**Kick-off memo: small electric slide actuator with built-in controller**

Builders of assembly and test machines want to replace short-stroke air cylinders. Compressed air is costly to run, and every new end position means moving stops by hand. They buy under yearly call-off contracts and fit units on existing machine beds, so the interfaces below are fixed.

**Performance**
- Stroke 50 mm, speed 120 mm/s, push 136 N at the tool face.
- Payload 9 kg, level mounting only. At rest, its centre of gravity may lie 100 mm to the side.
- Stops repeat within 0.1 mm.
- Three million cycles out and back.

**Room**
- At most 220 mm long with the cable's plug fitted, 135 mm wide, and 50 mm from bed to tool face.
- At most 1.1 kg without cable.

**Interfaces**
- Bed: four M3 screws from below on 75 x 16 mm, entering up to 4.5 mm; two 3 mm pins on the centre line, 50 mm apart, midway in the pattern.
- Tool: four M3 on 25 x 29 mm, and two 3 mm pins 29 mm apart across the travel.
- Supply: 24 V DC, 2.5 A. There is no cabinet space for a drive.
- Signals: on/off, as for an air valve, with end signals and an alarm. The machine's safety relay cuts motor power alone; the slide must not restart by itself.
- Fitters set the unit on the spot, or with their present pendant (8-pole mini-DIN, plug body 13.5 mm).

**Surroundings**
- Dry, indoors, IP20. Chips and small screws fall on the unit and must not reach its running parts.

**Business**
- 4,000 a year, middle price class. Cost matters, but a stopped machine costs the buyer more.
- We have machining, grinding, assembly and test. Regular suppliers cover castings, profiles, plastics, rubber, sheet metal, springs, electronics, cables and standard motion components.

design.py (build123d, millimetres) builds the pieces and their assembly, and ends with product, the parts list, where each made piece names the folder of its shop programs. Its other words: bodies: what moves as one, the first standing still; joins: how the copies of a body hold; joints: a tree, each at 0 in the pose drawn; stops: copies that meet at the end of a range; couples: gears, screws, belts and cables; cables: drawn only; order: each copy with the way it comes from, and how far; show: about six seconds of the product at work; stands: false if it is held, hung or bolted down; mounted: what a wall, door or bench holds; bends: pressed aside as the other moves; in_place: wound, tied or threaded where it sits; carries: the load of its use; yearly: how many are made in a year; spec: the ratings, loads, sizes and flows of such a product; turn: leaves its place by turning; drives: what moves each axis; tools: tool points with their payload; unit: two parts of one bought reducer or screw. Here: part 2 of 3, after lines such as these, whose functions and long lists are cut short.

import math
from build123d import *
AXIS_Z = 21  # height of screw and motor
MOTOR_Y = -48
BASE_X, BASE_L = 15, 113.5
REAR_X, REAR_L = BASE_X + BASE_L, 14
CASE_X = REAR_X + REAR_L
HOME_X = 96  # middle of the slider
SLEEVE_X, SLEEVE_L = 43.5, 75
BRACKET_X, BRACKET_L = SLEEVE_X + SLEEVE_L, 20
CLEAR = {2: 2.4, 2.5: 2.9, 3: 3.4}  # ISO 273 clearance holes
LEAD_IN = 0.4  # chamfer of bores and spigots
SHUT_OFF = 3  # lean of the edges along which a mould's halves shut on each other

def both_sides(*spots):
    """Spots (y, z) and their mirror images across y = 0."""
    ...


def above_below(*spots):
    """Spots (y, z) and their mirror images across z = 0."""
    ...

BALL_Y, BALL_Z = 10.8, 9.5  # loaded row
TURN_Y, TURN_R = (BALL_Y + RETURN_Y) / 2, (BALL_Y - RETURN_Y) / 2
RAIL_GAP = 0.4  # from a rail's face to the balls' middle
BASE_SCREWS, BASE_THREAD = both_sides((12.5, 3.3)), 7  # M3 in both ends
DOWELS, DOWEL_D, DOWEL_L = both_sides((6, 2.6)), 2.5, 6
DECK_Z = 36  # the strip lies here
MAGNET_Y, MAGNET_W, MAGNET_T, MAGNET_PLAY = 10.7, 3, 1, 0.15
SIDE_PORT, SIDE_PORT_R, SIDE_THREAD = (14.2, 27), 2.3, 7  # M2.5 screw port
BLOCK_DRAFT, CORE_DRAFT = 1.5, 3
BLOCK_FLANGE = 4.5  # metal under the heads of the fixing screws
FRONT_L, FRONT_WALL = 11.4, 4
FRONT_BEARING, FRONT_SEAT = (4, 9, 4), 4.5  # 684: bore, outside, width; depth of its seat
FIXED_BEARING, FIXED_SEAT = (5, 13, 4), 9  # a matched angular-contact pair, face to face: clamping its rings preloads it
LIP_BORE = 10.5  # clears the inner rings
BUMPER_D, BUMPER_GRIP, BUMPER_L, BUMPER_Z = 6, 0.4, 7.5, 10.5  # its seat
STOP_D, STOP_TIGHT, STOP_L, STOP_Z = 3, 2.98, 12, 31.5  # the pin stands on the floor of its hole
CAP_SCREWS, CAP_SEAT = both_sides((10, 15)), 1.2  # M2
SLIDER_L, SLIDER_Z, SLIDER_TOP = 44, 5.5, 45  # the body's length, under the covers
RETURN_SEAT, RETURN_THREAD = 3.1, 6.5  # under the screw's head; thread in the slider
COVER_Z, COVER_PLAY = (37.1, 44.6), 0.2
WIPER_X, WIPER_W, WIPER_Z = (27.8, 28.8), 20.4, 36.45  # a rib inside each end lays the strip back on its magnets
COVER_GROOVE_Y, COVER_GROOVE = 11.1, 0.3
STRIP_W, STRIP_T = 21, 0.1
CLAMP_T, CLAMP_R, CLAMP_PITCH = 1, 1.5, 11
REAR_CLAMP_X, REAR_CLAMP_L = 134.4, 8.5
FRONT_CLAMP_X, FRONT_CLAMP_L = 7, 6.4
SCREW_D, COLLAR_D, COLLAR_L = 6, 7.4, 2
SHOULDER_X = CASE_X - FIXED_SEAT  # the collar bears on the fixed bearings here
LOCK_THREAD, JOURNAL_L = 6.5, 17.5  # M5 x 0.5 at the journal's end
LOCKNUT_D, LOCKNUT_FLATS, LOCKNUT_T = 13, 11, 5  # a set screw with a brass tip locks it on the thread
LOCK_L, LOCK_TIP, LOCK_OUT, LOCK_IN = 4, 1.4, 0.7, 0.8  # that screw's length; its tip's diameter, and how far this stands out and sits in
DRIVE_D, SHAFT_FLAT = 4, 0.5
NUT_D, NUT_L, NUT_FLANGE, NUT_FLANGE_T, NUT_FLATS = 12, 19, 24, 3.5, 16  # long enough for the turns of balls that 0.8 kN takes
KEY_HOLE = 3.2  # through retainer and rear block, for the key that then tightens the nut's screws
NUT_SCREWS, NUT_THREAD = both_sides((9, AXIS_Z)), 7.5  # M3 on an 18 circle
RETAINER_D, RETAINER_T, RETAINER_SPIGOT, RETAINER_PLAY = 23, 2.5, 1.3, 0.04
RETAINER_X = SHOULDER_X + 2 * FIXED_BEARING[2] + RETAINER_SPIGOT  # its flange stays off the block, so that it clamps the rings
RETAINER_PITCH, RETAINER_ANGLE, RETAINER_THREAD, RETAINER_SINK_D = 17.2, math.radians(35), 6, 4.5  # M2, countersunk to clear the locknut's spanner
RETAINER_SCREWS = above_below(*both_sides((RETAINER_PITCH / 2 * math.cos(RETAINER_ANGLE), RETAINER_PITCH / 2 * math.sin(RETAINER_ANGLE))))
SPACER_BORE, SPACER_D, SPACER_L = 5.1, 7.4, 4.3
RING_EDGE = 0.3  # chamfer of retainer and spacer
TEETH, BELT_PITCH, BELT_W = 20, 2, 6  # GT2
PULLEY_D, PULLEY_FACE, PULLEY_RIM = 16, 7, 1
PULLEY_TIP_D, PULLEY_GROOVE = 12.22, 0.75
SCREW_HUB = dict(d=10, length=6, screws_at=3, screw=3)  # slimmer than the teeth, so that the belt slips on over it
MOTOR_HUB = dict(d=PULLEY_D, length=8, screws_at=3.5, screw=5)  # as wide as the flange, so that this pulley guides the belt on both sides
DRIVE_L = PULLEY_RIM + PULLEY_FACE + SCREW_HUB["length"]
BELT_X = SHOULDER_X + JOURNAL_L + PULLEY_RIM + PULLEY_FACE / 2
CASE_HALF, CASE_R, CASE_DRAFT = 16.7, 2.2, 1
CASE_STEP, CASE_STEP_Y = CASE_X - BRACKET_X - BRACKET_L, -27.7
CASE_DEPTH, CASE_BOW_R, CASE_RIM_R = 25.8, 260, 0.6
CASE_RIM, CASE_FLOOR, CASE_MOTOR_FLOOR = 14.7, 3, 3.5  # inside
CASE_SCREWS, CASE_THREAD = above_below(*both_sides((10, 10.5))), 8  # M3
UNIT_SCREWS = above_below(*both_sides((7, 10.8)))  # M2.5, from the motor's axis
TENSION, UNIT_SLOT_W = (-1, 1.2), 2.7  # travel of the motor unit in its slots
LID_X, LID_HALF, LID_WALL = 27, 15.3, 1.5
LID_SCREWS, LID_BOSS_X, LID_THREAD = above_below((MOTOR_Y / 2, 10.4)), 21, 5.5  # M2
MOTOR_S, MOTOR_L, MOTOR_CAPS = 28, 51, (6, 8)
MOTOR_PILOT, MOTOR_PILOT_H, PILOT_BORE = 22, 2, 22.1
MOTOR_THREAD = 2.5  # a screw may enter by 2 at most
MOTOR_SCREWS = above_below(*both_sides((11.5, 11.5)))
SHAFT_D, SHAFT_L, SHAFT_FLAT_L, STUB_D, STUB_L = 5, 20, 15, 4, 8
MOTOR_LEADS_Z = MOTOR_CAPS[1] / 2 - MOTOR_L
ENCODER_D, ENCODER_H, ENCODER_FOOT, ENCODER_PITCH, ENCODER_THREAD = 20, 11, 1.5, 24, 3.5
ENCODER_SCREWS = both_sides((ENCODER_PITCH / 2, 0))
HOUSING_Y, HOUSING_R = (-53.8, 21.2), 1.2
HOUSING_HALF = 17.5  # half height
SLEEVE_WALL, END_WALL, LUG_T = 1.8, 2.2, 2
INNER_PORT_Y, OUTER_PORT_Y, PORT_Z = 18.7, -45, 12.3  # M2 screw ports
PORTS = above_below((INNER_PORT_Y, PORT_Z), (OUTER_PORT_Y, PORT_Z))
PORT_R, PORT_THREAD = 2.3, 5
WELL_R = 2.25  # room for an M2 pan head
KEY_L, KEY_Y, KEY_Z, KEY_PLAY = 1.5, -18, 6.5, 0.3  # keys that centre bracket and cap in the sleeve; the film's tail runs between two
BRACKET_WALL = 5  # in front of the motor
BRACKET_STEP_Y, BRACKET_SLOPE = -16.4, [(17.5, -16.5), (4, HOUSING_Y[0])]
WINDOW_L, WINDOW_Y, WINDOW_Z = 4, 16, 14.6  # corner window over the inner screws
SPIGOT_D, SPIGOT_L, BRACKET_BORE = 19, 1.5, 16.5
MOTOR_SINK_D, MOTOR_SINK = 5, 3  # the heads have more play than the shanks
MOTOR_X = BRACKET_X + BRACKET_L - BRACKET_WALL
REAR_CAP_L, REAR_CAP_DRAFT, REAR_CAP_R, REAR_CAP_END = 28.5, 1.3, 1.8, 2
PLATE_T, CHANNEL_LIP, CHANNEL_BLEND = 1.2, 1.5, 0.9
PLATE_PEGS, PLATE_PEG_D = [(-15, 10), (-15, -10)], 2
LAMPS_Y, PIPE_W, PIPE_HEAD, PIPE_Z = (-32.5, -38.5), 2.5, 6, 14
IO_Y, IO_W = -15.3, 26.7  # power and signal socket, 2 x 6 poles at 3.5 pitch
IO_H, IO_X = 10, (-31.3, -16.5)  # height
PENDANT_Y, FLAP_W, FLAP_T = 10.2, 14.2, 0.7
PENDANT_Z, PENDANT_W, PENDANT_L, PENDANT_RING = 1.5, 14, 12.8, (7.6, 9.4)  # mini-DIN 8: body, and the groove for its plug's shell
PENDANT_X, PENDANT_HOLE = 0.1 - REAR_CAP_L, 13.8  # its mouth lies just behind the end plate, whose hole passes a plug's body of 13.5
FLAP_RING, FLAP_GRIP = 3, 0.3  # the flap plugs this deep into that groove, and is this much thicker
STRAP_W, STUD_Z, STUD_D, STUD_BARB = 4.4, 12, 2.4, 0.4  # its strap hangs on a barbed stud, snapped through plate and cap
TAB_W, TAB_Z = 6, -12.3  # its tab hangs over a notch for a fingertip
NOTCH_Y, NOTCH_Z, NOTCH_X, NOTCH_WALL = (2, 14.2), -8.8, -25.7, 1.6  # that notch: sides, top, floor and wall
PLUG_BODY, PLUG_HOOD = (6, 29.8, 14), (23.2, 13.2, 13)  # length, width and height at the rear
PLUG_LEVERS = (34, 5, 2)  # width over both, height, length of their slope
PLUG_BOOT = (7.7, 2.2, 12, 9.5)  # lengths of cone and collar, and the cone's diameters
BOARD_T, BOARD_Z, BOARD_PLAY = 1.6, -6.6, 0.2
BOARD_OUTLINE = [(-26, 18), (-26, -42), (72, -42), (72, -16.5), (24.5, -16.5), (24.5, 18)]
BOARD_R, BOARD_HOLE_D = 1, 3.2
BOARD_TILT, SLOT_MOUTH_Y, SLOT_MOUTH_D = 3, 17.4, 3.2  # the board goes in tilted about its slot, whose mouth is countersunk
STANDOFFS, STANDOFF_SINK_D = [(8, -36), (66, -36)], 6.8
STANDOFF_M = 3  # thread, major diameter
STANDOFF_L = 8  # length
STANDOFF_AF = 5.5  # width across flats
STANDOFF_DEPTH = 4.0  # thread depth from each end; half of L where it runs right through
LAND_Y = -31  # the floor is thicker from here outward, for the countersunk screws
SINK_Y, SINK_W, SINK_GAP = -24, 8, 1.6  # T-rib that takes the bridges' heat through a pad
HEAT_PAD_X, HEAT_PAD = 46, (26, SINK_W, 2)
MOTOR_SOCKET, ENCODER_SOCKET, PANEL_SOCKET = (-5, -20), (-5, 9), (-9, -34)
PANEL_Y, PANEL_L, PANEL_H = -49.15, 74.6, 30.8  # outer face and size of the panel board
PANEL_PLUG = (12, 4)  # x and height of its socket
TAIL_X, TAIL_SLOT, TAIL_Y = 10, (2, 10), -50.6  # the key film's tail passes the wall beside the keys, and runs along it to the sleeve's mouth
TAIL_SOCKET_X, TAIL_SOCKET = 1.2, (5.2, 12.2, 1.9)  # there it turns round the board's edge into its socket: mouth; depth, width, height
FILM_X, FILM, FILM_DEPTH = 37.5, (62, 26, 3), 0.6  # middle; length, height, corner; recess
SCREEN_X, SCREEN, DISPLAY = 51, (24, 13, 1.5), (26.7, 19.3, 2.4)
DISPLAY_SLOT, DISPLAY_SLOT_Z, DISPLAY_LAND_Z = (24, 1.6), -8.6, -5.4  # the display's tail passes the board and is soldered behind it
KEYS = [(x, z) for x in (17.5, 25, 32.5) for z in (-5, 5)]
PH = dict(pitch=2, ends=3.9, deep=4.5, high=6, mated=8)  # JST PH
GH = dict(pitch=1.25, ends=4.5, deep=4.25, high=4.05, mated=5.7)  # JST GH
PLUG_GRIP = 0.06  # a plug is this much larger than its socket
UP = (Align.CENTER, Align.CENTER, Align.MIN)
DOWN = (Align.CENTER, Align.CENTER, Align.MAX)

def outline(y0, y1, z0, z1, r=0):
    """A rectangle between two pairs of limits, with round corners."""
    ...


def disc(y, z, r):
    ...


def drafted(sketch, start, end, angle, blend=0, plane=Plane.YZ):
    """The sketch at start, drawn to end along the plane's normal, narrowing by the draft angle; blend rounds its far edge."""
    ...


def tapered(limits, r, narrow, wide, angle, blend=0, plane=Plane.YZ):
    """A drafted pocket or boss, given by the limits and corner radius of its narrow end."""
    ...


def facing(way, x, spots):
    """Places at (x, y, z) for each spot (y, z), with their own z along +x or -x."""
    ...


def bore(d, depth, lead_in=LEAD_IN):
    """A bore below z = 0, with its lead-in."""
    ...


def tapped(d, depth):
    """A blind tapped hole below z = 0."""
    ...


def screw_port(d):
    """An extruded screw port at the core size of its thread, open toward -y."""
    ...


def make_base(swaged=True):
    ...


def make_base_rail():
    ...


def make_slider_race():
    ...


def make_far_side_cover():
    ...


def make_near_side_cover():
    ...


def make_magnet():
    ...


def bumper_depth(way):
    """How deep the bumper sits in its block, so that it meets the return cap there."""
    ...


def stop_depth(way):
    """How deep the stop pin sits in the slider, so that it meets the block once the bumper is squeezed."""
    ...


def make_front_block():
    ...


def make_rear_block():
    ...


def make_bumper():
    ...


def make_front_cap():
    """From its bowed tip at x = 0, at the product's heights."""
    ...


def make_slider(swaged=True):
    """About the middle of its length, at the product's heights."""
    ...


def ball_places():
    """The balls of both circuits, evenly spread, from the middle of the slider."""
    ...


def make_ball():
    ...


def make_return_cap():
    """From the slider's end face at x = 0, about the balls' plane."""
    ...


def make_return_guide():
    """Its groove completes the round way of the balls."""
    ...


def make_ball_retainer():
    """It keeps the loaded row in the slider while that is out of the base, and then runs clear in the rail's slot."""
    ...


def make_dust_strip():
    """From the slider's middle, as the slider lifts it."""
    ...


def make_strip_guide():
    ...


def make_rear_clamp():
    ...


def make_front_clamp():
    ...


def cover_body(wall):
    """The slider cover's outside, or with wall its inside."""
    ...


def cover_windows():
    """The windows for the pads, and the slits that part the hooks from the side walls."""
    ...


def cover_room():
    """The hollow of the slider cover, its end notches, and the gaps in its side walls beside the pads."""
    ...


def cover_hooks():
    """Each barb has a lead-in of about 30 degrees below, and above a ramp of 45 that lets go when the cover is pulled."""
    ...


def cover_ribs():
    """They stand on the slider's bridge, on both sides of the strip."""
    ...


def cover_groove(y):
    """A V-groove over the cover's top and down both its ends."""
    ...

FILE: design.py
def make_slider_cover():
    with BuildPart() as cover:
        add(cover_body(0))
        add([cover_groove(side * COVER_GROOVE_Y) for side in (1, -1)], mode=Mode.SUBTRACT)
        add(cover_windows(), mode=Mode.SUBTRACT)
        add(cover_room(), mode=Mode.SUBTRACT)
        add([cover_hooks(), *cover_ribs()])
        for way in (1, -1):
            add(tapered((way * WIPER_X[0], way * WIPER_X[1], -WIPER_W / 2, WIPER_W / 2), 0, WIPER_Z, COVER_Z[1] - 1, 0.6, 0.4, Plane.XY))
    return cover.part


# ================================================================ ball screw, bearings and belt stage
def make_ball_screw():
    """Along z from the collar's shoulder; the drive end has a flat toward +x."""
    front, end = BASE_X - SHOULDER_X, JOURNAL_L + DRIVE_L
    steps = [(FRONT_BEARING[0], front - FRONT_SEAT, front), (SCREW_D, front, -COLLAR_L), (COLLAR_D, -COLLAR_L, 0),
             (FIXED_BEARING[0], 0, JOURNAL_L), (DRIVE_D, JOURNAL_L, end)]
    with BuildPart() as screw:
        for d, low, high in steps:
            with Locations((0, 0, low)):
                Cylinder(d / 2, high - low, align=UP)
        ends = screw.edges().filter_by(GeomType.CIRCLE).sort_by(Axis.Z)
        chamfer([ends[0], ends[-1]], LEAD_IN)
        with Locations((DRIVE_D / 2, 0, end)):
            Box(2 * SHAFT_FLAT, DRIVE_D, SCREW_HUB["length"], align=DOWN, mode=Mode.SUBTRACT)
    return screw.part


def make_ball_nut():
    """The flange seats on z = 0, the body lies below."""
    with BuildPart() as nut:
        Cylinder(NUT_FLANGE / 2, NUT_FLANGE_T, align=UP)
        Box(NUT_FLATS, NUT_FLANGE, NUT_FLANGE_T, align=UP, mode=Mode.INTERSECT)
        Cylinder(NUT_D / 2 - 0.01, NUT_L - NUT_FLANGE_T, align=DOWN)
        chamfer(nut.edges().sort_by(Axis.Z)[0], LEAD_IN)
        Hole(SCREW_D / 2 + 0.1)
        with Locations(*[(0, y) for y, _ in NUT_SCREWS]):
            Hole(CLEAR[3] / 2)
    return nut.part


def ring(inside, outside, wide, edge=0):
    with BuildPart() as part:
        Cylinder(outside / 2, wide, align=UP)
        if edge:
            chamfer(part.edges().filter_by(GeomType.CIRCLE), edge)
        Hole(inside / 2)
    return part.part


def inner_ring(inside, outside, wide):
    return ring(inside, inside + 0.32 * (outside - inside), wide)


def outer_ring(inside, outside, wide):
    """With balls and shields."""
    return ring(inside + 0.32 * (outside - inside) + 0.1, outside, wide, 0.2)


def make_retainer():
    """The flange stands on z = 0, the spigot below it presses on the outer rings."""
    with BuildPart() as retainer:
        Cylinder((RETAINER_D - RETAINER_PLAY) / 2, RETAINER_T, align=UP)
        Cylinder((FIXED_BEARING[1] - RETAINER_PLAY) / 2, RETAINER_SPIGOT, align=DOWN)
        rims = retainer.edges().filter_by(GeomType.CIRCLE).sort_by(Axis.Z)
        chamfer([rims[0], rims[-1]], RING_EDGE)
        Hole(LIP_BORE / 2)
        with Locations(*[(z, y, RETAINER_T) for y, z in RETAINER_SCREWS]):
            CounterSinkHole(CLEAR[2] / 2, RETAINER_SINK_D / 2, counter_sink_angle=90)
        with Locations(*[(0, y) for y, _ in NUT_SCREWS]):
            Hole(KEY_HOLE / 2)
    return retainer.part


def make_spacer():
    return ring(SPACER_BORE, SPACER_D, SPACER_L, RING_EDGE)


def make_locknut():
    """Its set screw lies along +x."""
    with BuildPart() as nut:
        add(ring(FIXED_BEARING[0], LOCKNUT_D, LOCKNUT_T, RING_EDGE))
        Box(LOCKNUT_D + 1, LOCKNUT_FLATS, LOCKNUT_T, align=UP, mode=Mode.INTERSECT)
        with Locations(Location((0, 0, LOCKNUT_T / 2), (0, 90, 0))):
            Cylinder(1.5, LOCKNUT_D, align=UP, mode=Mode.SUBTRACT)
    return nut.part


def make_lock_screw():
    """M3; the end of its brass tip lies on z = 0."""
    with BuildPart() as screw:
        with Locations((0, 0, LOCK_OUT)):
            Cylinder(1.5, LOCK_L - LOCK_OUT, align=UP)
        chamfer(screw.edges().filter_by(GeomType.CIRCLE), 0.3)
        add(make_lock_tip(), mode=Mode.SUBTRACT)
        with Locations((0, 0, LOCK_L)):
            add(hex_socket(1.5, 1.2), mode=Mode.SUBTRACT)
    return screw.part


def make_lock_tip():
    with BuildPart() as tip:
        Cylinder(LOCK_TIP / 2, LOCK_OUT + LOCK_IN, align=UP)
    return tip.part


def pulley(d, hub):
    """The hub's end lies on z = 0; set screws along x and y."""
    with BuildSketch() as groove:
        Polygon((0.3, 0.65), (-PULLEY_GROOVE, 0.56), (-PULLEY_GROOVE, -0.56), (0.3, -0.65), align=None)
        fillet(groove.vertices().sort_by(Axis.X)[:2], 0.5)
    with BuildPart() as wheel:
        Cylinder(hub["d"] / 2, hub["length"], align=UP)
        with BuildSketch(Plane.XY.offset(hub["length"])):
            Circle(PULLEY_TIP_D / 2)
            with PolarLocations(PULLEY_TIP_D / 2, TEETH):
                add(groove.sketch, mode=Mode.SUBTRACT)
        extrude(amount=PULLEY_FACE)
        with Locations((0, 0, hub["length"] + PULLEY_FACE)):
            Cylinder(PULLEY_D / 2, PULLEY_RIM, align=UP)
        Hole(d / 2)
        for turn in (0, 90):
            with Locations(Location((0, 0, hub["screws_at"]), (0, 0, turn)) * Rot(0, 90, 0)):
                Cylinder(1.5, PULLEY_D, align=UP, mode=Mode.SUBTRACT)
    return wheel.part


def set_screw_places(d, hub):
    """In a pulley's coordinates: one bears on the shaft's flat, one on its round."""
    return [Location((0, 0, hub["screws_at"]), (0, 0, turn)) * Location((tip + hub["screw"], 0, 0), (0, 90, 0)) for turn, tip in ((0, d / 2 - SHAFT_FLAT), (90, d / 2))]


def belt_point(s, h):
    """The point s along the belt's pitch line, and h outside it; the pulleys turn about the origin and about x = -MOTOR_Y."""
    r, run = TEETH * BELT_PITCH / (2 * math.pi), -MOTOR_Y
    back, s = divmod(s, run + math.pi * r)
    a = max(s - run, 0) / r
    x, y = min(s, run) + (r + h) * math.sin(a), (r + h) * math.cos(a)
    return (run - x, -y) if back else (x, y)


def make_belt():
    back, land, flank = 0.376, 0.254, [(0.216, 0.706), (0.481, 0.471), (0.68, 0)]  # GT2 tooth
    tooth = [(-s, h) for s, h in reversed(flank)] + flank
    count = TEETH - 2 * MOTOR_Y // BELT_PITCH
    with BuildPart() as belt:
        with BuildSketch():
            with Locations((-MOTOR_Y / 2, 0)):
                SlotCenterToCenter(-MOTOR_Y, TEETH * BELT_PITCH / math.pi + 2 * back)
            Polygon(*reversed([belt_point((k + 0.5) * BELT_PITCH + s, -land - h) for k in range(count) for s, h in tooth]), align=None, mode=Mode.SUBTRACT)
        extrude(amount=BELT_W / 2, both=True)
    return belt.part


# ================================================================ belt case and cover
def case_outline(half, r):
    return outline(MOTOR_Y - half, half, -half, half, r)


def case_bow():
    """All that lies behind the case's bowed rim."""
    with BuildPart() as bow:
        with Locations((CASE_DEPTH - CASE_BOW_R, MOTOR_Y / 2, 0)):
            Cylinder(CASE_BOW_R, 200, rotation=(0, 0, 180))
    return bow.part


def case_step(stock=0):
    """Where the rear block stands against the case."""
    return tapered((CASE_STEP_Y + stock, 100, -100, 100), 0, -stock, -CASE_STEP - 2, CORE_DRAFT if stock else 0)


def belt_case_blank(stock=0):
    """As cast, from the face on the rear block at x = 0, about the screw's axis; stock stands on both outer faces."""
    floor = CASE_MOTOR_FLOOR - CASE_STEP
    with BuildPart() as room:
        add(drafted(case_outline(CASE_RIM, 1.8), CASE_DEPTH + 0.2, floor, 1.8, 0.8))
        add(tapered((CASE_STEP_Y - 2.2, 30, -30, 30), 0, CASE_FLOOR, floor - 1, CORE_DRAFT), mode=Mode.SUBTRACT)
        for y, z in LID_SCREWS:
            add(tapered((y - 2.3, y + 2.3, z - math.copysign(2.3, z), 2 * z), 2.2, LID_BOSS_X, 0, 1.8), mode=Mode.SUBTRACT)
    with BuildPart() as case:
        add(drafted(case_outline(CASE_HALF, CASE_R), -CASE_STEP, LID_X, CASE_DRAFT))
        if stock:
            extrude(case.faces().sort_by(Axis.X)[0], amount=stock)
        add(case_bow(), mode=Mode.INTERSECT)
        fillet(case.faces().sort_by(Axis.X)[-1].edges(), CASE_RIM_R)
        add(case_step(stock), mode=Mode.SUBTRACT)
        add(room.part, mode=Mode.SUBTRACT)
        add(drafted(disc(0, 0, RETAINER_D / 2 - 0.3), CASE_FLOOR + 1, -1, CORE_DRAFT), mode=Mode.SUBTRACT)
        add(drafted(disc(MOTOR_Y, 0, SPIGOT_D / 2 - 0.3), floor + 1, -CASE_STEP - 1, CORE_DRAFT), mode=Mode.SUBTRACT)
    return case.part


def make_belt_case():
    slot_y, slot_l = MOTOR_Y + sum(TENSION) / 2, TENSION[1] - TENSION[0]
    with BuildPart() as case:
        add(belt_case_blank())
        with Locations(*facing(-1, 0, [(0, 0)])):
            add(bore(RETAINER_D, CASE_FLOOR), mode=Mode.SUBTRACT)
        with Locations(*facing(-1, 0, CASE_SCREWS)):
            Hole(CLEAR[3] / 2, CASE_FLOOR)
        with BuildSketch(Plane.YZ.offset(-CASE_STEP)):  # the motor unit slides in these to tension the belt
            with Locations((slot_y, 0)):
                SlotCenterToCenter(slot_l, SPIGOT_D + 0.1)
                with Locations(*UNIT_SCREWS):
                    SlotCenterToCenter(slot_l, UNIT_SLOT_W)
        extrude(amount=CASE_MOTOR_FLOOR, mode=Mode.SUBTRACT)
        with Locations(*facing(1, LID_BOSS_X, LID_SCREWS)):
            add(tapped(2, LID_THREAD), mode=Mode.SUBTRACT)
    return case.part


def belt_cover_room():
    with BuildPart() as room:
        add(drafted(case_outline(CASE_RIM - 1.6, 1), LID_BOSS_X - 1, LID_X - LID_WALL, 1, 0.6))
        for y, z in LID_SCREWS:
            add(tapered((y - 3.5, y + 3.5, z - math.copysign(3.5, z), 2 * z), 3.4, LID_BOSS_X, LID_X, 1), mode=Mode.SUBTRACT)
    return room.part


def make_belt_cover():
    """In the case's coordinates."""
    with BuildPart() as cover:
        add(drafted(case_outline(LID_HALF, 2.3), LID_BOSS_X, LID_X, 1, 0.9))
        add(case_bow(), mode=Mode.SUBTRACT)
        add(drafted(case_outline(CASE_RIM - 0.35, 1.7), CASE_DEPTH + 0.2, LID_BOSS_X, 1.8))  # spigot
        add(belt_cover_room(), mode=Mode.SUBTRACT)
        for y, z in LID_SCREWS:
            add(drafted(disc(y, z, WELL_R + 0.1), LID_X, LID_BOSS_X + LID_WALL, 1), mode=Mode.SUBTRACT)
        with Locations(*facing(1, LID_X, LID_SCREWS)):
            Hole(CLEAR[2] / 2)
    return cover.part


# ================================================================ motor and encoder, along z from the motor's face
def motor_length(top, tall):
    with BuildPart() as block:
        with Locations((0, 0, top)):
            Box(MOTOR_S, MOTOR_S, tall, align=DOWN)
        chamfer(block.edges().filter_by(Axis.Z), 2)
    return block.part


def make_motor_caps():
    front, rear = MOTOR_CAPS
    with BuildPart() as caps:
        add([motor_length(0, front), motor_length(rear - MOTOR_L, rear)])
        Cylinder(MOTOR_PILOT / 2 - 0.01, MOTOR_PILOT_H, align=UP)
        Hole(SHAFT_D / 2 + 0.04)
        with Locations(*MOTOR_SCREWS):
            Hole(1.25, MOTOR_THREAD)
        with Locations(*[(x, y, -MOTOR_L) for x, y in ENCODER_SCREWS]):
            Hole(1, ENCODER_THREAD)
        with Locations((0, -MOTOR_S / 2, MOTOR_LEADS_Z)):  # the leads come out here
            Box(6, 2, 2.5, mode=Mode.SUBTRACT)
    return caps.part


def make_motor_stator():
    with BuildPart() as stator:
        add(motor_length(-MOTOR_CAPS[0], MOTOR_L - sum(MOTOR_CAPS)))
        Hole(8.1)
    return stator.part


def make_motor_rotor():
    with BuildPart() as rotor:
        with Locations((0, 0, SHAFT_L)):
            Cylinder(SHAFT_D / 2, SHAFT_L + MOTOR_L, align=DOWN)
        with Locations((0, 0, -MOTOR_L)):
            Cylinder(STUB_D / 2, STUB_L, align=DOWN)
        ends = rotor.edges().filter_by(GeomType.CIRCLE).sort_by(Axis.Z)
        chamfer([ends[0], ends[-1]], 0.3)
        with Locations((0, 0, -MOTOR_CAPS[0] - 0.1)):
            Cylinder(8, MOTOR_L - sum(MOTOR_CAPS) - 0.2, align=DOWN)
        with Locations((SHAFT_D / 2, 0, SHAFT_L)):
            Box(2 * SHAFT_FLAT, SHAFT_D, SHAFT_FLAT_L, align=DOWN, mode=Mode.SUBTRACT)
    return rotor.part


def make_encoder_case():
    """Its foot lies on z = 0, the case below; the lead leaves toward -y."""
    with BuildPart() as case:
        with BuildSketch():
            SlotCenterToCenter(ENCODER_PITCH, 4)
        extrude(amount=-ENCODER_FOOT)
        Cylinder(ENCODER_D / 2 - 0.2, ENCODER_H, align=DOWN)
        with Locations((0, -ENCODER_D / 2, -ENCODER_H)):
            Box(9, 5, 6, align=UP)
        with Locations((0, 0, -ENCODER_FOOT)):
            Cylinder(ENCODER_D / 2 - 1.5, ENCODER_H - 2 * ENCODER_FOOT, align=DOWN, mode=Mode.SUBTRACT)
        Hole(STUB_D / 2 + 1, ENCODER_FOOT)
        with Locations(*ENCODER_SCREWS):
            Hole(1.1, ENCODER_FOOT)
    return case.part


def make_encoder_disc():
    with BuildPart() as wheel:
        with Locations((0, 0, -ENCODER_FOOT - 0.3)):
            Cylinder(4, 5.5, align=DOWN)
        with Locations((0, 0, -ENCODER_H / 2)):
            Cylinder(ENCODER_D / 2 - 2, 0.6)
        Hole(STUB_D / 2)
    return wheel.part


# ================================================================ motor housing
def housing_outline(inset, r):
    return outline(HOUSING_Y[0] + inset, HOUSING_Y[1] - inset, inset - HOUSING_HALF, HOUSING_HALF - inset, r)


def sleeve_keys(way, length):
    """Five ribs inside the bracket (way 1) or the rear cap (way -1), whose ends centre it in the sleeve."""
    inset = SLEEVE_WALL + KEY_PLAY
    outer, inner, top = HOUSING_Y[0] + inset, HOUSING_Y[1] - inset, HOUSING_HALF - inset
    ends = [(KEY_Y - 0.7, KEY_Y + 0.7, side * (top - 1.5), side * top) for side in (1, -1)]
    ends += [(outer, outer + 1.5, z - 0.7, z + 0.7) for z in (KEY_Z, -KEY_Z)] + [(inner - 1.5, inner, -0.7, 0.7)]
    return [tapered(limits, 0, -way * KEY_L, way * length, 2.5 if way > 0 else 0.7) for limits in ends]


def outer_bosses(way, length, angle):
    return [tapered((OUTER_PORT_Y - 3.8, OUTER_PORT_Y + 3.8, side * (PORT_Z - 3.8), side * 25), 3.7, -way, way * length, angle) for side in (1, -1)]


def bracket_plan(points):
    with BuildPart() as plan:
        with BuildSketch():
            Polygon(*points, align=None)
        extrude(amount=2 * HOUSING_HALF, both=True)
    return plan.part


def bracket_room():
    """The hollow of the bracket, cored from the sleeve's side."""
    (x0, y0), (x1, y1) = BRACKET_SLOPE
    seat, thick, top = BRACKET_L - BRACKET_WALL, END_WALL * math.hypot(x0 - x1, y0 - y1) / (y0 - y1), HOUSING_HALF - END_WALL
    knee = y1 + (seat + thick - x1) * (y0 - y1) / (x0 - x1)
    with BuildPart() as room:
        add(drafted(outline(HOUSING_Y[0] + END_WALL, MOTOR_S / 2 + 1.3, -top, top, 1.8), 0, seat, 2.5))
        add(drafted(outline(0, HOUSING_Y[1] - END_WALL, -7.8, 7.8, 1.8), 0, seat, 2.5))
        add(bracket_plan([(-1, y1), (x1 - thick, y1), (seat, knee), (seat + 1, knee), (seat + 1, 30), (-1, 30)]), mode=Mode.INTERSECT)
        add(outer_bosses(1, BRACKET_L, 2.5) + sleeve_keys(1, BRACKET_L), mode=Mode.SUBTRACT)
        add(drafted(disc(0, 0, BRACKET_BORE / 2 - 0.2), seat - 1, BRACKET_L + SPIGOT_L, CORE_DRAFT))
    return room.part


def bracket_windows():
    return [tapered((WINDOW_Y, 30, side * WINDOW_Z, side * 30), 0.5, WINDOW_L, -1, SHUT_OFF) for side in (1, -1)]


def motor_bracket_blank(stock=0):
    """As cast, from the sleeve's end at x = 0, about the motor's axis; stock stands on the face toward the belt case."""
    (x0, y0), (x1, y1) = BRACKET_SLOPE
    with BuildPart() as plan:
        with BuildSketch() as side_view:
            Polygon((-1, y1), (x1, y1), (x0, y0), (BRACKET_L + 1, BRACKET_STEP_Y), (BRACKET_L + 1, 30), (-1, 30), align=None)
            fillet([v for v in side_view.vertices() if abs(v.X - x1) < 0.01], 2.5)
            fillet([v for v in side_view.vertices() if abs(v.X - x0) < 0.01], 0.8)
        extrude(amount=2 * HOUSING_HALF, both=True)
    with BuildPart() as bracket:
        add(drafted(housing_outline(0, HOUSING_R), 0, BRACKET_L, 1))
        add(plan.part, mode=Mode.INTERSECT)
        chamfer(bracket.faces().filter_by(Axis.X).sort_by(Axis.X)[-1].edges(), 0.5)
        if stock:
            extrude(bracket.faces().filter_by(Axis.X).sort_by(Axis.X)[-1], amount=stock)
        add(drafted(disc(0, 0, SPIGOT_D / 2 + stock), BRACKET_L, BRACKET_L + SPIGOT_L, 0))
        add(sleeve_keys(1, 1))
        add([bracket_room(), *bracket_windows()], mode=Mode.SUBTRACT)
        for side in (1, -1):  # ways for the sleeve's screws and their driver
            add(tapered((INNER_PORT_Y - WELL_R, 30, side * (PORT_Z - WELL_R), side * (WINDOW_Z + 0.4)), 0.8, LUG_T, BRACKET_L + 1, 2.2), mode=Mode.SUBTRACT)
            add(drafted(disc(OUTER_PORT_Y, side * PORT_Z, WELL_R + 0.4), BRACKET_L / 2, LUG_T, CORE_DRAFT), mode=Mode.SUBTRACT)
    return bracket.part


def make_motor_bracket():
    seat = BRACKET_L - BRACKET_WALL
    with BuildPart() as bracket:
        add(motor_bracket_blank())
        chamfer(max(bracket.faces().filter_by(Axis.X).sort_by(Axis.X)[-1].edges(), key=lambda e: e.length), 0.3)
        with Locations(*facing(-1, seat, [(0, 0)])):
            add(bore(PILOT_BORE, MOTOR_PILOT_H + 0.2, 0.3), mode=Mode.SUBTRACT)
            Hole(BRACKET_BORE / 2)
        with Locations(*facing(1, BRACKET_L, MOTOR_SCREWS)):
            add([bore(MOTOR_SINK_D, MOTOR_SINK, 0), bore(CLEAR[2.5], BRACKET_WALL, 0)], mode=Mode.SUBTRACT)
        with Locations(*facing(1, BRACKET_L, UNIT_SCREWS)):
            Hole(1.25, BRACKET_WALL)
        with Locations(*facing(-1, 0, PORTS)):
            Hole(CLEAR[2] / 2, LUG_T)
    return bracket.part


def sleeve_section():
    (outer, inner), top = HOUSING_Y, HOUSING_HALF - SLEEVE_WALL
    edge, shelf, roof = INNER_PORT_Y - PORT_R, BOARD_Z - BOARD_PLAY, BOARD_Z + BOARD_T + BOARD_PLAY
    with BuildSketch() as section:
        add(housing_outline(0, HOUSING_R))
        add(housing_outline(SLEEVE_WALL, 0), mode=Mode.SUBTRACT)
        for side in (1, -1):
            add(outline(edge, inner - 0.5, side * (PORT_Z - PORT_R), side * (top + 1), 0.8))
            add(outline(OUTER_PORT_Y - PORT_R, OUTER_PORT_Y + PORT_R, side * (PORT_Z - PORT_R), side * (top + 1), 0.8))
            add(outline(outer + 0.5, PANEL_Y - BOARD_PLAY, side * (top - 2), side * (top + 1), 0.4))  # slots for the panel board
        add(outline(edge, inner - 0.5, shelf - 1.4, shelf, 0.4))  # slot for the control board
        add(outline(edge, inner - 0.5, roof, roof + 1.4, 0.4))
        add(outline(OUTER_PORT_Y, LAND_Y, -top - 1, BOARD_Z - STANDOFF_L, 0.4))
        add(outline(SINK_Y - 1.25, SINK_Y + 1.25, -top - 1, BOARD_Z - SINK_GAP - 1))
        add(outline(SINK_Y - SINK_W / 2, SINK_Y + SINK_W / 2, BOARD_Z - SINK_GAP - 1.8, BOARD_Z - SINK_GAP, 0.4))
        for y, z in PORTS:
            with Locations(Location((y, z), 0 if y > 0 else math.copysign(90, z))):
                add(screw_port(2), mode=Mode.SUBTRACT)
    return section.sketch


def make_sleeve():
    """From its rear end at x = 0, about the motor's axis."""
    with BuildPart() as sleeve:
        with BuildSketch(Plane.YZ):
            add(sleeve_section())
        extrude(amount=SLEEVE_L)
        with Locations(*facing(-1, 0, PORTS), *facing(1, SLEEVE_L, PORTS)):
            add(bore(2, PORT_THREAD, 0), mode=Mode.SUBTRACT)
        with Locations(*facing(-1, 0, [(SLOT_MOUTH_Y, BOARD_Z + BOARD_T / 2)])):
            Cone(0, SLOT_MOUTH_D / 2, SLOT_MOUTH_D / 2, align=DOWN, mode=Mode.SUBTRACT)
        face = Plane.XZ.offset(-HOUSING_Y[0])
        with BuildSketch(face):  # recess for the key film
            with Locations((FILM_X, 0)):
                RectangleRounded(*FILM)
        extrude(amount=-FILM_DEPTH, mode=Mode.SUBTRACT)
        with BuildSketch(face):
            with Locations((SCREEN_X, 0)):
                RectangleRounded(*SCREEN)
            with Locations((TAIL_X, 0)):
                SlotOverall(TAIL_SLOT[1], TAIL_SLOT[0], rotation=90)
        extrude(amount=-SLEEVE_WALL, mode=Mode.SUBTRACT)
        with Locations(*[Location((x, y, -HOUSING_HALF), (180, 0, 0)) for x, y in STANDOFFS]):
            add(bore(CLEAR[3], HOUSING_HALF + BOARD_Z - STANDOFF_L, (STANDOFF_SINK_D - CLEAR[3]) / 2), mode=Mode.SUBTRACT)
    return sleeve.part


def corner_channels():
    """The channels in the rear cap's inner corners, down to the lugs for its screws; their edges to the top and bottom faces are blended."""
    end, edge = -REAR_CAP_L - PLATE_T - 1, INNER_PORT_Y - WELL_R
    channels = [tapered((edge, 30, side * (PORT_Z - WELL_R), side * 30), WELL_R, -LUG_T, end, 0.7) for side in (1, -1)]
    with BuildPart() as shoulder:
        add(drafted(outline(0, 30, -HOUSING_HALF, HOUSING_HALF), 0, end, REAR_CAP_DRAFT))
        add(channels, mode=Mode.SUBTRACT)
        rims = shoulder.edges().filter_by(lambda e: e.length > REAR_CAP_L and edge - 1 < e.center().Y < edge and abs(e.center().Z) > HOUSING_HALF - 1)
        blends = shoulder.part.cut(shoulder.part.fillet(CHANNEL_BLEND, rims))
    return channels + list(blends.solids())


def channel_lips(play=0):
    """The floors of the channels run on through notches in the end plate."""
    with BuildSketch() as lips:
        for side in (1, -1):
            add(outline(INNER_PORT_Y - WELL_R - play, 30, side * (PORT_Z - WELL_R - CHANNEL_LIP - play), side * 30, 0.5 + play))
    return lips.sketch


def plate_outline():
    inset = REAR_CAP_L * math.tan(math.radians(REAR_CAP_DRAFT))
    return housing_outline(inset, REAR_CAP_R - inset)

def lamp_slots():
    return [tapered((y - PIPE_W / 2, y + PIPE_W / 2, PIPE_Z, 30), 0, PIPE_HEAD - REAR_CAP_L - PLATE_T, -REAR_CAP_L - PLATE_T - 1, 0.6) for y in LAMPS_Y]


def socket_openings():
    """In the end plate: for the power and signal socket, the pendant's plug and the flap's stud."""
    with BuildSketch() as openings:
        add(outline(IO_Y - IO_W / 2 - 0.4, IO_Y + IO_W / 2 + 0.4, -IO_H / 2 - 0.4, IO_H / 2 + 0.4, 0.5))
        add(disc(PENDANT_Y, PENDANT_Z, PENDANT_HOLE / 2))
        add(disc(PENDANT_Y, STUD_Z, STUD_D / 2 + 0.05))
    return openings.sketch


def pendant_outline(play=0):
    low = BOARD_Z + BOARD_T
    return outline(PENDANT_Y - PENDANT_W / 2 - play, PENDANT_Y + PENDANT_W / 2 + play, low - play, low + PENDANT_L + play, 0.8 + play)


def finger_notch(wall=0):
    """In the lower rear edge, behind the flap's tab; with wall, its outside."""
    near, far = NOTCH_Y
    return tapered((near - wall, far + wall, NOTCH_Z + wall, -30), 2 + wall, NOTCH_X + wall, -REAR_CAP_L - PLATE_T - 1, 1)


def rear_cap_room():
    wall = WELL_R + 1.8
    with BuildPart() as room:
        add(drafted(housing_outline(END_WALL, 1.6), 0, REAR_CAP_END - REAR_CAP_L, REAR_CAP_DRAFT, 0.8))
        for side in (1, -1):
            add(tapered((INNER_PORT_Y - wall, 30, side * (PORT_Z - wall), side * 30), wall, 1, -REAR_CAP_L, 0.7), mode=Mode.SUBTRACT)
        add([*outer_bosses(-1, REAR_CAP_L, 0.7), *lamp_slots(), finger_notch(NOTCH_WALL)], mode=Mode.SUBTRACT)
    return room.part


def make_rear_cap():
    """From the sleeve's rear end at x = 0 toward -x."""
    with BuildPart() as cap:
        add(drafted(housing_outline(0, REAR_CAP_R), 0, -REAR_CAP_L, REAR_CAP_DRAFT))
        with BuildSketch(Plane.YZ.offset(-REAR_CAP_L)):
            add(plate_outline())
            add(channel_lips(), mode=Mode.INTERSECT)
        extrude(amount=-PLATE_T)
        add([rear_cap_room(), *corner_channels(), *lamp_slots(), finger_notch()], mode=Mode.SUBTRACT)
        add(sleeve_keys(-1, REAR_CAP_L - 1))
        for side in (1, -1):
            add(drafted(disc(OUTER_PORT_Y, side * PORT_Z, WELL_R + 0.3), -REAR_CAP_L, -LUG_T, 0.7), mode=Mode.SUBTRACT)
        with Locations(*facing(1, 0, PORTS)):
            Hole(CLEAR[2] / 2, LUG_T)
        with BuildSketch(Plane.YZ.offset(-REAR_CAP_L)):
            add(socket_openings())
            add(disc(PENDANT_Y, PENDANT_Z, PENDANT_HOLE / 2), mode=Mode.SUBTRACT)
            add(pendant_outline(0.3))
            with Locations(*PLATE_PEGS):
                Circle(PLATE_PEG_D / 2 + 0.15)
        extrude(amount=REAR_CAP_END, mode=Mode.SUBTRACT)
    return cap.part


def make_end_plate():
    """In the rear cap's coordinates."""
    with BuildPart() as plate:
        add(drafted(plate_outline(), -REAR_CAP_L, -REAR_CAP_L - PLATE_T, REAR_CAP_DRAFT, 1))
        add([*corner_channels(), *lamp_slots(), finger_notch()], mode=Mode.SUBTRACT)
        with BuildSketch(Plane.YZ.offset(-REAR_CAP_L)):
            add([socket_openings(), channel_lips(0.2)])
            with Locations(*above_below((OUTER_PORT_Y, PORT_Z))):
                Circle(WELL_R + 0.3)
        extrude(amount=-PLATE_T, mode=Mode.SUBTRACT)
        with Locations(*facing(1, -REAR_CAP_L, PLATE_PEGS)):
            Cylinder(PLATE_PEG_D / 2, REAR_CAP_END, align=UP)
        chamfer(plate.edges().group_by(Axis.X)[-1], 0.3)
    return plate.part


def make_light_pipe():
    """From the end plate's outer face at x = 0, at the housing's heights; the stem stands over its lamp."""
    top, foot, stem = HOUSING_HALF - 0.55, BOARD_Z + BOARD_T + 1.5, PIPE_HEAD - PIPE_W
    with BuildPart() as pipe:
        with BuildSketch(Plane.XZ) as profile:
            Polygon((0, PIPE_Z), (stem, PIPE_Z), (stem, foot), (PIPE_HEAD, foot), (PIPE_HEAD, top), (0, top), align=None)
            fillet([v for v in profile.vertices() if (v.X, v.Y) == (0, top)], 1)
        extrude(amount=PIPE_W / 2 - 0.1, both=True)
    return pipe.part


def make_socket_flap():
    """The lid stands on z = 0 with its strap toward +x and its tab toward -x; ring and stud point down."""
    stud, wall, ring_d = STUD_Z - PENDANT_Z, PLATE_T + REAR_CAP_END, PENDANT_RING[1] + FLAP_GRIP
    with BuildPart() as flap:
        Cylinder(ring_d / 2, PLATE_T + FLAP_RING, align=DOWN)
        chamfer(flap.edges().sort_by(Axis.Z)[0], 0.3)
        Hole(ring_d / 2 - FLAP_T)
        with BuildSketch() as lid:
            RectangleRounded(FLAP_W, FLAP_W, 2)
            with Locations((stud / 2, 0)):
                SlotCenterToCenter(stud, STRAP_W)
            add(outline(TAB_Z - PENDANT_Z, 0, -TAB_W / 2, TAB_W / 2, 2))
            fillet([v for v in lid.vertices() if abs(abs(v.X) - FLAP_W / 2) < 0.01 and abs(v.Y) < TAB_W / 2 + 0.01], 0.8)
        extrude(amount=FLAP_T)
        with Locations((stud, 0, 0)):
            Cylinder(STUD_D / 2, wall, align=DOWN)
            with Locations((0, 0, -wall)):
                Cone(STUD_D / 2 - STUD_BARB, STUD_D / 2 + STUD_BARB, STUD_D, align=DOWN)
    return flap.part


# ================================================================ boards, panel and connectors
def make_control_board():
    with BuildPart() as board:
        with BuildSketch() as shape:
            Polygon(*BOARD_OUTLINE, align=None)
            fillet(shape.vertices(), BOARD_R)
            with Locations(*STANDOFFS):
                Circle(BOARD_HOLE_D / 2, mode=Mode.SUBTRACT)
        extrude(amount=BOARD_T)
    return board.part


def make_panel_board():
    """x as in the sleeve; its parts face the inside of the housing."""
    with BuildPart() as board:
        with BuildSketch():
            with Locations((SLEEVE_L / 2, 0)):
                RectangleRounded(PANEL_L, PANEL_H, BOARD_R)
            with Locations((SCREEN_X, -DISPLAY_SLOT_Z)):
                SlotOverall(*DISPLAY_SLOT, mode=Mode.SUBTRACT)
        extrude(amount=BOARD_T)
    return board.part


def slab(length, width, height):
    with BuildPart() as part:
        Box(length, width, height, align=UP)
    return part.part


def make_tail_socket():
    """Standing on z = 0, with its mouth at x = 0."""
    deep, wide, high = TAIL_SOCKET
    with BuildPart() as socket:
        Box(deep, wide, high, align=(Align.MIN, Align.CENTER, Align.MIN))
        with Locations((0, 0, high / 2)):
            Box(deep, TAIL_SLOT[1] - 1.8, 0.4, mode=Mode.SUBTRACT)
    return socket.part


def make_key_film():
    """Its adhesive back lies on z = 0."""
    with BuildPart() as film:
        with BuildSketch():
            with Locations((FILM_X, 0)):
                RectangleRounded(FILM[0] - 0.4, FILM[1] - 0.4, FILM[2] - 0.2)
            with Locations((SCREEN_X, 0)):
                RectangleRounded(*SCREEN, mode=Mode.SUBTRACT)
        extrude(amount=FILM_DEPTH / 2)
        with Locations(*KEYS):
            Cone(3.1, 2.3, FILM_DEPTH, align=UP)
    return film.part


def make_key_film_window():
    with BuildPart() as window:
        with BuildSketch():
            with Locations((SCREEN_X, 0)):
                RectangleRounded(*SCREEN)
        extrude(amount=FILM_DEPTH / 2)
    return window.part


def make_standoff_standoff():
    up = (Align.CENTER, Align.CENTER, Align.MIN)
    with BuildPart() as standoff:
        Cylinder(0.59 * STANDOFF_AF, STANDOFF_L, align=up)
        chamfer(standoff.edges().filter_by(GeomType.CIRCLE), 0.08 * STANDOFF_AF)  # turned ends, which cut the hexagon's corners
        with BuildSketch():
            RegularPolygon(STANDOFF_AF / 2, 6, major_radius=False, rotation=30)
        extrude(amount=STANDOFF_L, mode=Mode.INTERSECT)
        with Locations((0, 0, 0), (0, 0, STANDOFF_L - STANDOFF_DEPTH)):
            Cylinder(STANDOFF_M / 2, STANDOFF_DEPTH, align=up, mode=Mode.SUBTRACT)  # threads, at their major diameter
    return standoff.part


def wire_socket(poles, pitch, ends, deep, high, mated):
    """Standing on z = 0, its row along y, with a keyway toward +x."""
    length = (poles - 1) * pitch + ends
    with BuildPart() as socket:
        Box(deep, length, high, align=UP)
        with Locations((0, 0, 1.5)):
            Box(deep - 1, length - 1, high, align=UP, mode=Mode.SUBTRACT)
            with Locations((deep / 2, 0)):
                Box(2, pitch, high, align=UP, mode=Mode.SUBTRACT)
    return socket.part


def wire_plug(poles, pitch, ends, deep, high, mated):
    length = (poles - 1) * pitch + ends
    with BuildPart() as plug:
        with Locations((0, 0, 1.5)):
            Box(deep - 1 + PLUG_GRIP, length - 1 + PLUG_GRIP, mated - 1.5, align=UP)
            with Locations((deep / 2 - 0.5, 0)):
                Box(1, pitch - 0.1, mated - 1.5, align=UP)
        with Locations((0, 0, mated)):
            Box(deep - 1, length, 1, align=DOWN)
    return plug.part


def io_nose(grip=0):
    """The keyed nose of the plug, from the socket's mouth at x = 0."""
    with BuildPart() as nose:
        with BuildSketch(Plane.YZ) as section:
            Rectangle(IO_W - 4 + grip, IO_H - 2 + grip)
            chamfer(section.vertices().group_by(Axis.Y)[0], 1.2)
        extrude(amount=8)
    return nose.part


def make_io_socket():
    with BuildPart() as socket:
        Box(IO_X[1] - IO_X[0], IO_W, IO_H, align=(Align.MIN, Align.CENTER, Align.CENTER))
        add(io_nose(), mode=Mode.SUBTRACT)
    return socket.part


def make_pendant_socket():
    """From its mouth at x = 0, about its axis."""
    with BuildPart() as socket:
        with BuildSketch(Plane.YZ):
            with Locations((-PENDANT_Y, -PENDANT_Z)):
                add(pendant_outline())
        extrude(amount=PENDANT_L)
        with BuildSketch(Plane.YZ):
            Circle(PENDANT_RING[1] / 2)
            Circle(PENDANT_RING[0] / 2, mode=Mode.SUBTRACT)
            with PolarLocations(2.4, 8):
                Circle(0.4)
        extrude(amount=7, mode=Mode.SUBTRACT)
    return socket.part


def make_plug():
    """From the socket's mouth at x = 0 toward -x, like its hood and boot."""
    (length, wide, high), (span, lever, slope) = PLUG_BODY, PLUG_LEVERS
    with BuildPart() as plug:
        Box(length, wide, high, align=(Align.MAX, Align.CENTER, Align.CENTER))
        with BuildSketch() as levers:  # release levers
            Polygon((0.3 - length, -span / 2), (-slope, -span / 2), (0, -wide / 2), (0, wide / 2), (-slope, span / 2), (0.3 - length, span / 2), align=None)
            fillet(levers.vertices().group_by(Axis.X)[0], 0.5)
        extrude(amount=lever / 2, both=True)
        add(io_nose(PLUG_GRIP))
    return plug.part


def make_plug_hood():
    (start, *mouth), (length, *neck) = PLUG_BODY, PLUG_HOOD
    with BuildPart() as hood:
        for x, size in ((-start, mouth), (-start - length, neck)):
            with BuildSketch(Plane.YZ.offset(x)):
                Rectangle(*size)
        loft()
    return hood.part


def make_plug_boot():
    cone, collar, large, small = PLUG_BOOT
    with BuildPart() as boot:
        with Locations(*facing(-1, -PLUG_BODY[0] - PLUG_HOOD[0], [(0, 0)])):
            Cone(large / 2, small / 2, cone, align=UP)
            Cylinder(small / 2, cone + collar, align=UP)
    return boot.part


# ================================================================ screws and pins
def shank(d, length):
    with BuildPart() as part:
        Cylinder(d / 2, length, align=DOWN)
        chamfer(part.edges().sort_by(Axis.Z)[0], 0.12 * d)
    return part.part


def hex_socket(across, depth):
    with BuildPart() as socket:
        with BuildSketch():
            RegularPolygon(across / 2, 6, major_radius=False)
        extrude(amount=-depth)
    return socket.part


def cap_screw(d, length):
    """ISO 4762."""
    head, key = {2: (3.8, 1.5), 2.5: (4.5, 2), 3: (5.5, 2.5)}[d]
    with BuildPart() as screw:
        Cylinder(head / 2, d, align=UP)
        chamfer(screw.edges().sort_by(Axis.Z)[-1], 0.1 * d)
        add(shank(d, length))
        with Locations((0, 0, d)):
            add(hex_socket(key, 0.55 * d), mode=Mode.SUBTRACT)
    return screw.part


def pan_screw(d, length):
    """ISO 7045, with a cross recess."""
    head, high = {2: (4, 1.6), 2.5: (5, 2.1), 3: (5.6, 2.4)}[d]
    with BuildPart() as screw:
        Cylinder(head / 2, high, align=UP)
        fillet(screw.edges().sort_by(Axis.Z)[-1], 0.5 * high)
        add(shank(d, length))
        with BuildSketch(Plane.XY.offset(high)):
            Rectangle(d, 0.24 * d)
            Rectangle(0.24 * d, d)
        extrude(amount=-0.75 * high, mode=Mode.SUBTRACT)
    return screw.part


def countersunk_screw(d, length):
    """ISO 10642."""
    with BuildPart() as screw:
        Cone(d / 2, 1.12 * d, 0.62 * d, align=DOWN)
        add(shank(d, length))
        add(hex_socket(*{2: (1.3, 0.9), 3: (2, 1.2)}[d]), mode=Mode.SUBTRACT)
    return screw.part


def set_screw(d, length):
    """ISO 4026."""
    with BuildPart() as screw:
        add(shank(d, length))
        add(hex_socket(d / 2, 2), mode=Mode.SUBTRACT)
    return screw.part


def dowel_pin(d, length):
    """ISO 2338."""
    with BuildPart() as pin:
        Cylinder(d / 2, length, align=UP)
        chamfer(pin.edges().filter_by(GeomType.CIRCLE), 0.2)
    return pin.part


# ================================================================ assembly
AT_BASE, AT_REAR, AT_SLIDER = Pos(BASE_X), Pos(REAR_X), Pos(HOME_X)
AT_CASE = Pos(CASE_X, 0, AXIS_Z)
AT_BRACKET, AT_SLEEVE = Pos(BRACKET_X, MOTOR_Y, AXIS_Z), Pos(SLEEVE_X, MOTOR_Y, AXIS_Z)
AT_MOTOR = Location((MOTOR_X, MOTOR_Y, AXIS_Z), (0, 90, 0))
AT_BOARD = AT_SLEEVE * Pos(0, 0, BOARD_Z)
AT_SOCKET = AT_SLEEVE * Pos(IO_X[0], IO_Y)
ON_BOARD = AT_BOARD * Pos(0, 0, BOARD_T)
AT_PANEL = AT_SLEEVE * Location((0, PANEL_Y, 0), (-90, 0, 0))
AT_FILM = AT_SLEEVE * Location((0, HOUSING_Y[0] + FILM_DEPTH, 0), (90, 0, 0))
PANEL_SOCKETS = [ON_BOARD * Pos(*PANEL_SOCKET), AT_PANEL * Pos(PANEL_PLUG[0], -PANEL_PLUG[1], BOARD_T)]
MESH = Rot(0, 0, 180 / TEETH)  # the pulleys' grooves meet the belt's teeth
AT_SCREW = Location((SHOULDER_X, 0, AXIS_Z), (0, 90, 0)) * MESH
SCREW_PULLEY = AT_SCREW * Location((0, 0, JOURNAL_L + DRIVE_L), (180, 0, 0))
MOTOR_PULLEY = AT_MOTOR * MESH * Pos(0, 0, BELT_X - MOTOR_X - PULLEY_FACE / 2 - MOTOR_HUB["length"])
FRONT_RINGS = AT_SCREW * Pos(0, 0, BASE_X - SHOULDER_X - FRONT_BEARING[2])
FIXED_RINGS = [AT_SCREW * Pos(0, 0, k * FIXED_BEARING[2]) for k in (0, 1)]
AT_LOCKNUT = AT_SCREW * Pos(0, 0, 2 * FIXED_BEARING[2] + SPACER_L)
AT_LOCK_SCREW = AT_LOCKNUT * Location((FIXED_BEARING[0] / 2, 0, LOCKNUT_T / 2), (0, 90, 0))
ENDS = [AT_SLIDER, AT_SLIDER * Rot(0, 0, 180)]  # rear and front end of the slider
SIDES = (1, -1)

if __name__ == "__main__":
    base_rail, race, ball, magnet, dowel, bumper = make_base_rail(), make_slider_race(), make_ball(), make_magnet(), dowel_pin(DOWEL_D, DOWEL_L), make_bumper()
    ball_retainer, stop_pin = make_ball_retainer(), dowel_pin(STOP_D, STOP_L)
    return_cap, return_guide, strip_guide, light_pipe, standoff = make_return_cap(), make_return_guide(), make_strip_guide(), make_light_pipe(), make_standoff_standoff()
    m3x10, m25x10, m25x8, m25x4 = cap_screw(3, 10), cap_screw(2.5, 10), cap_screw(2.5, 8), cap_screw(2.5, 4)
    pan_m3x6, pan_m3x5, pan_m25x6, pan_m2x6, pan_m2x4 = pan_screw(3, 6), pan_screw(3, 5), pan_screw(2.5, 6), pan_screw(2, 6), pan_screw(2, 4)
    sunk_m3x6, sunk_m2x8, set_m3x3, set_m3x5 = countersunk_screw(3, 6), countersunk_screw(2, 8), set_screw(3, 3), set_screw(3, 5)
    fixed_inner, fixed_outer = inner_ring(*FIXED_BEARING), outer_ring(*FIXED_BEARING)
    panel_socket, panel_plug = wire_socket(4, **GH), wire_plug(4, **GH)
    flanges = ((-1, BASE_X - BLOCK_FLANGE), (1, REAR_X + BLOCK_FLANGE))
    clamp_top = DECK_Z + STRIP_T + CLAMP_T
    assembly = Compound(children=[
        AT_BASE * make_base(),  # Base-1
        *[Location((BASE_X + BASE_L / 2, side * (BALL_Y + RAIL_GAP), BALL_Z), (90 * side, 0, 0)) * base_rail for side in SIDES],  # Base rail
        AT_BASE * make_far_side_cover(),  # Far side cover-1
        AT_BASE * make_near_side_cover(),  # Near side cover-1
        *[Pos(BASE_X + BASE_L / 2, side * MAGNET_Y, DECK_Z) * magnet for side in SIDES],  # Magnet strip
        *[place * dowel for x in (BASE_X, REAR_X) for place in facing(1, x - DOWEL_L / 2, DOWELS)],  # Dowel
        AT_BASE * make_front_block(),  # Front block-1
        AT_REAR * make_rear_block(),  # Rear block-1
        *[facing(-way, x + way * bumper_depth(way), [(0, BUMPER_Z)])[0] * bumper for way, x in ((-1, BASE_X), (1, REAR_X))],  # Bumper
        *[place * m3x10 for way, x in flanges for place in facing(way, x, BASE_SCREWS)],  # Base screw
        *[place * m25x10 for way, x in flanges for place in facing(way, x, both_sides(SIDE_PORT))],  # Side cover screw
        Pos() * make_front_cap(),  # Front cap-1
        *[place * pan_m2x6 for place in facing(-1, BASE_X - FRONT_L - CAP_SEAT, CAP_SCREWS)],  # Front cap screw
        AT_SLIDER * make_dust_strip(),  # Dust strip-1
        Pos(FRONT_CLAMP_X, 0, DECK_Z + STRIP_T) * make_front_clamp(),  # Front clamp-1
        Pos(REAR_CLAMP_X, 0, DECK_Z + STRIP_T) * make_rear_clamp(),  # Rear clamp-1
        *[Pos(FRONT_CLAMP_X, side * CLAMP_PITCH / 2, clamp_top) * pan_m25x6 for side in SIDES],  # Front clamp screw
        *[Pos(REAR_CLAMP_X, side * CLAMP_PITCH / 2, clamp_top) * pan_m3x6 for side in SIDES],  # Rear clamp screw
        AT_SLIDER * make_slider(),  # Slider-1
        *[Location((HOME_X, side * (BALL_Y - RAIL_GAP), BALL_Z), (-90 * side, 0, 0)) * race for side in SIDES],  # Slider race
        *[AT_SLIDER * Pos(*place) * ball for place in ball_places()],  # Ball
        *[end * Pos(SLIDER_L / 2, side * TURN_Y, BALL_Z) * return_guide for end in ENDS for side in SIDES],  # Return guide
        *[end * Pos(SLIDER_L / 2, 0, BALL_Z) * return_cap for end in ENDS],  # Return cap
        *[end * facing(1, SLIDER_L / 2 + RETURN_SEAT, [(0, BALL_Z)])[0] * m25x8 for end in ENDS],  # Return cap screw
        *[end * Pos(0, 0, BALL_Z) * ball_retainer for end in ENDS],  # Ball retainer
        *[facing(way, HOME_X + way * (SLIDER_L / 2 - stop_depth(way)), [(0, STOP_Z)])[0] * stop_pin for way in SIDES],  # Stop pin
        *[end * strip_guide for end in ENDS],  # Strip guide
        AT_SLIDER * make_slider_cover(),  # Slider cover-1
        Location((HOME_X + SLIDER_L / 2, 0, AXIS_Z), (0, 90, 0)) * make_ball_nut(),  # Ball nut-1
        *[place * m3x10 for place in facing(1, HOME_X + SLIDER_L / 2 + NUT_FLANGE_T, NUT_SCREWS)],  # Nut screw
        AT_SCREW * make_ball_screw(),  # Ball screw-1
        FRONT_RINGS * inner_ring(*FRONT_BEARING),  # Front bearing inner ring-1
        FRONT_RINGS * outer_ring(*FRONT_BEARING),  # Front bearing outer ring-1
        *[place * fixed_inner for place in FIXED_RINGS],  # Fixed bearing inner ring
        *[place * fixed_outer for place in FIXED_RINGS],  # Fixed bearing outer ring
        Location((RETAINER_X, 0, AXIS_Z), (0, 90, 0)) * make_retainer(),  # Retainer-1
        *[place * sunk_m2x8 for place in facing(1, RETAINER_X + RETAINER_T - 0.01, [(y, AXIS_Z + z) for y, z in RETAINER_SCREWS])],  # Retainer screw
        AT_SCREW * Pos(0, 0, 2 * FIXED_BEARING[2]) * make_spacer(),  # Spacer-1
        AT_LOCKNUT * make_locknut(),  # Locknut-1
        AT_LOCK_SCREW * make_lock_screw(),  # Lock screw-1
        AT_LOCK_SCREW * make_lock_tip(),  # Lock screw tip-1
        SCREW_PULLEY * pulley(DRIVE_D, SCREW_HUB),  # Screw pulley-1
        MOTOR_PULLEY * pulley(SHAFT_D, MOTOR_HUB),  # Motor pulley-1
        *[SCREW_PULLEY * place * set_m3x3 for place in set_screw_places(DRIVE_D, SCREW_HUB)],  # Short set screw
        *[MOTOR_PULLEY * place * set_m3x5 for place in set_screw_places(SHAFT_D, MOTOR_HUB)],  # Long set screw
        Plane((BELT_X, 0, AXIS_Z), x_dir=(0, -1, 0), z_dir=(1, 0, 0)).location * make_belt(),  # Belt-1
        AT_CASE * make_belt_case(),  # Belt case-1
        *[AT_CASE * place * m3x10 for place in facing(1, CASE_FLOOR, CASE_SCREWS)],  # Case screw
        *[AT_BRACKET * place * m25x8 for place in facing(1, BRACKET_L + CASE_MOTOR_FLOOR, UNIT_SCREWS)],  # Tension screw
        AT_CASE * make_belt_cover(),  # Belt cover-1
        *[AT_CASE * place * pan_m2x6 for place in facing(1, LID_BOSS_X + LID_WALL, LID_SCREWS)],  # Belt cover screw
        AT_BRACKET * make_motor_bracket(),  # Motor bracket-1
        AT_MOTOR * make_motor_caps(),  # Motor caps-1
        AT_MOTOR * make_motor_stator(),  # Motor stator-1
        AT_MOTOR * MESH * make_motor_rotor(),  # Motor rotor-1
        *[AT_BRACKET * place * m25x4 for place in facing(1, BRACKET_L - MOTOR_SINK, MOTOR_SCREWS)],  # Motor screw
        AT_MOTOR * Pos(0, 0, -MOTOR_L) * make_encoder_case(),  # Encoder case-1
        AT_MOTOR * Pos(0, 0, -MOTOR_L) * make_encoder_disc(),  # Encoder disc-1
        *[AT_MOTOR * Location((x, y, -MOTOR_L - ENCODER_FOOT), (180, 0, 0)) * pan_m2x4 for x, y in ENCODER_SCREWS],  # Encoder screw
        AT_SLEEVE * make_sleeve(),  # Sleeve-1
        *[AT_SLEEVE * place * pan_m2x6 for place in facing(1, SLEEVE_L + LUG_T, PORTS) + facing(-1, -LUG_T, PORTS)],  # Sleeve screw
        AT_BOARD * make_control_board(),  # Control board-1
        *[AT_BOARD * Pos(x, y, -STANDOFF_L) * standoff for x, y in STANDOFFS],  # Standoff
        *[ON_BOARD * Pos(x, y) * pan_m3x5 for x, y in STANDOFFS],  # Board screw
        *[AT_SLEEVE * Location((x, y, 0.04 - HOUSING_HALF), (180, 0, 0)) * sunk_m3x6 for x, y in STANDOFFS],  # Standoff screw
        AT_BOARD * Pos(HEAT_PAD_X, SINK_Y, -HEAT_PAD[2]) * slab(*HEAT_PAD),  # Thermal pad-1
        AT_SOCKET * make_io_socket(),  # Power and signal socket-1
        AT_SLEEVE * Pos(PENDANT_X, PENDANT_Y, PENDANT_Z) * make_pendant_socket(),  # Pendant socket-1
        ON_BOARD * Pos(*MOTOR_SOCKET) * wire_socket(4, **PH),  # Motor socket-1
        ON_BOARD * Pos(*MOTOR_SOCKET) * wire_plug(4, **PH),  # Motor plug-1
        ON_BOARD * Pos(*ENCODER_SOCKET) * wire_socket(5, **PH),  # Encoder socket-1
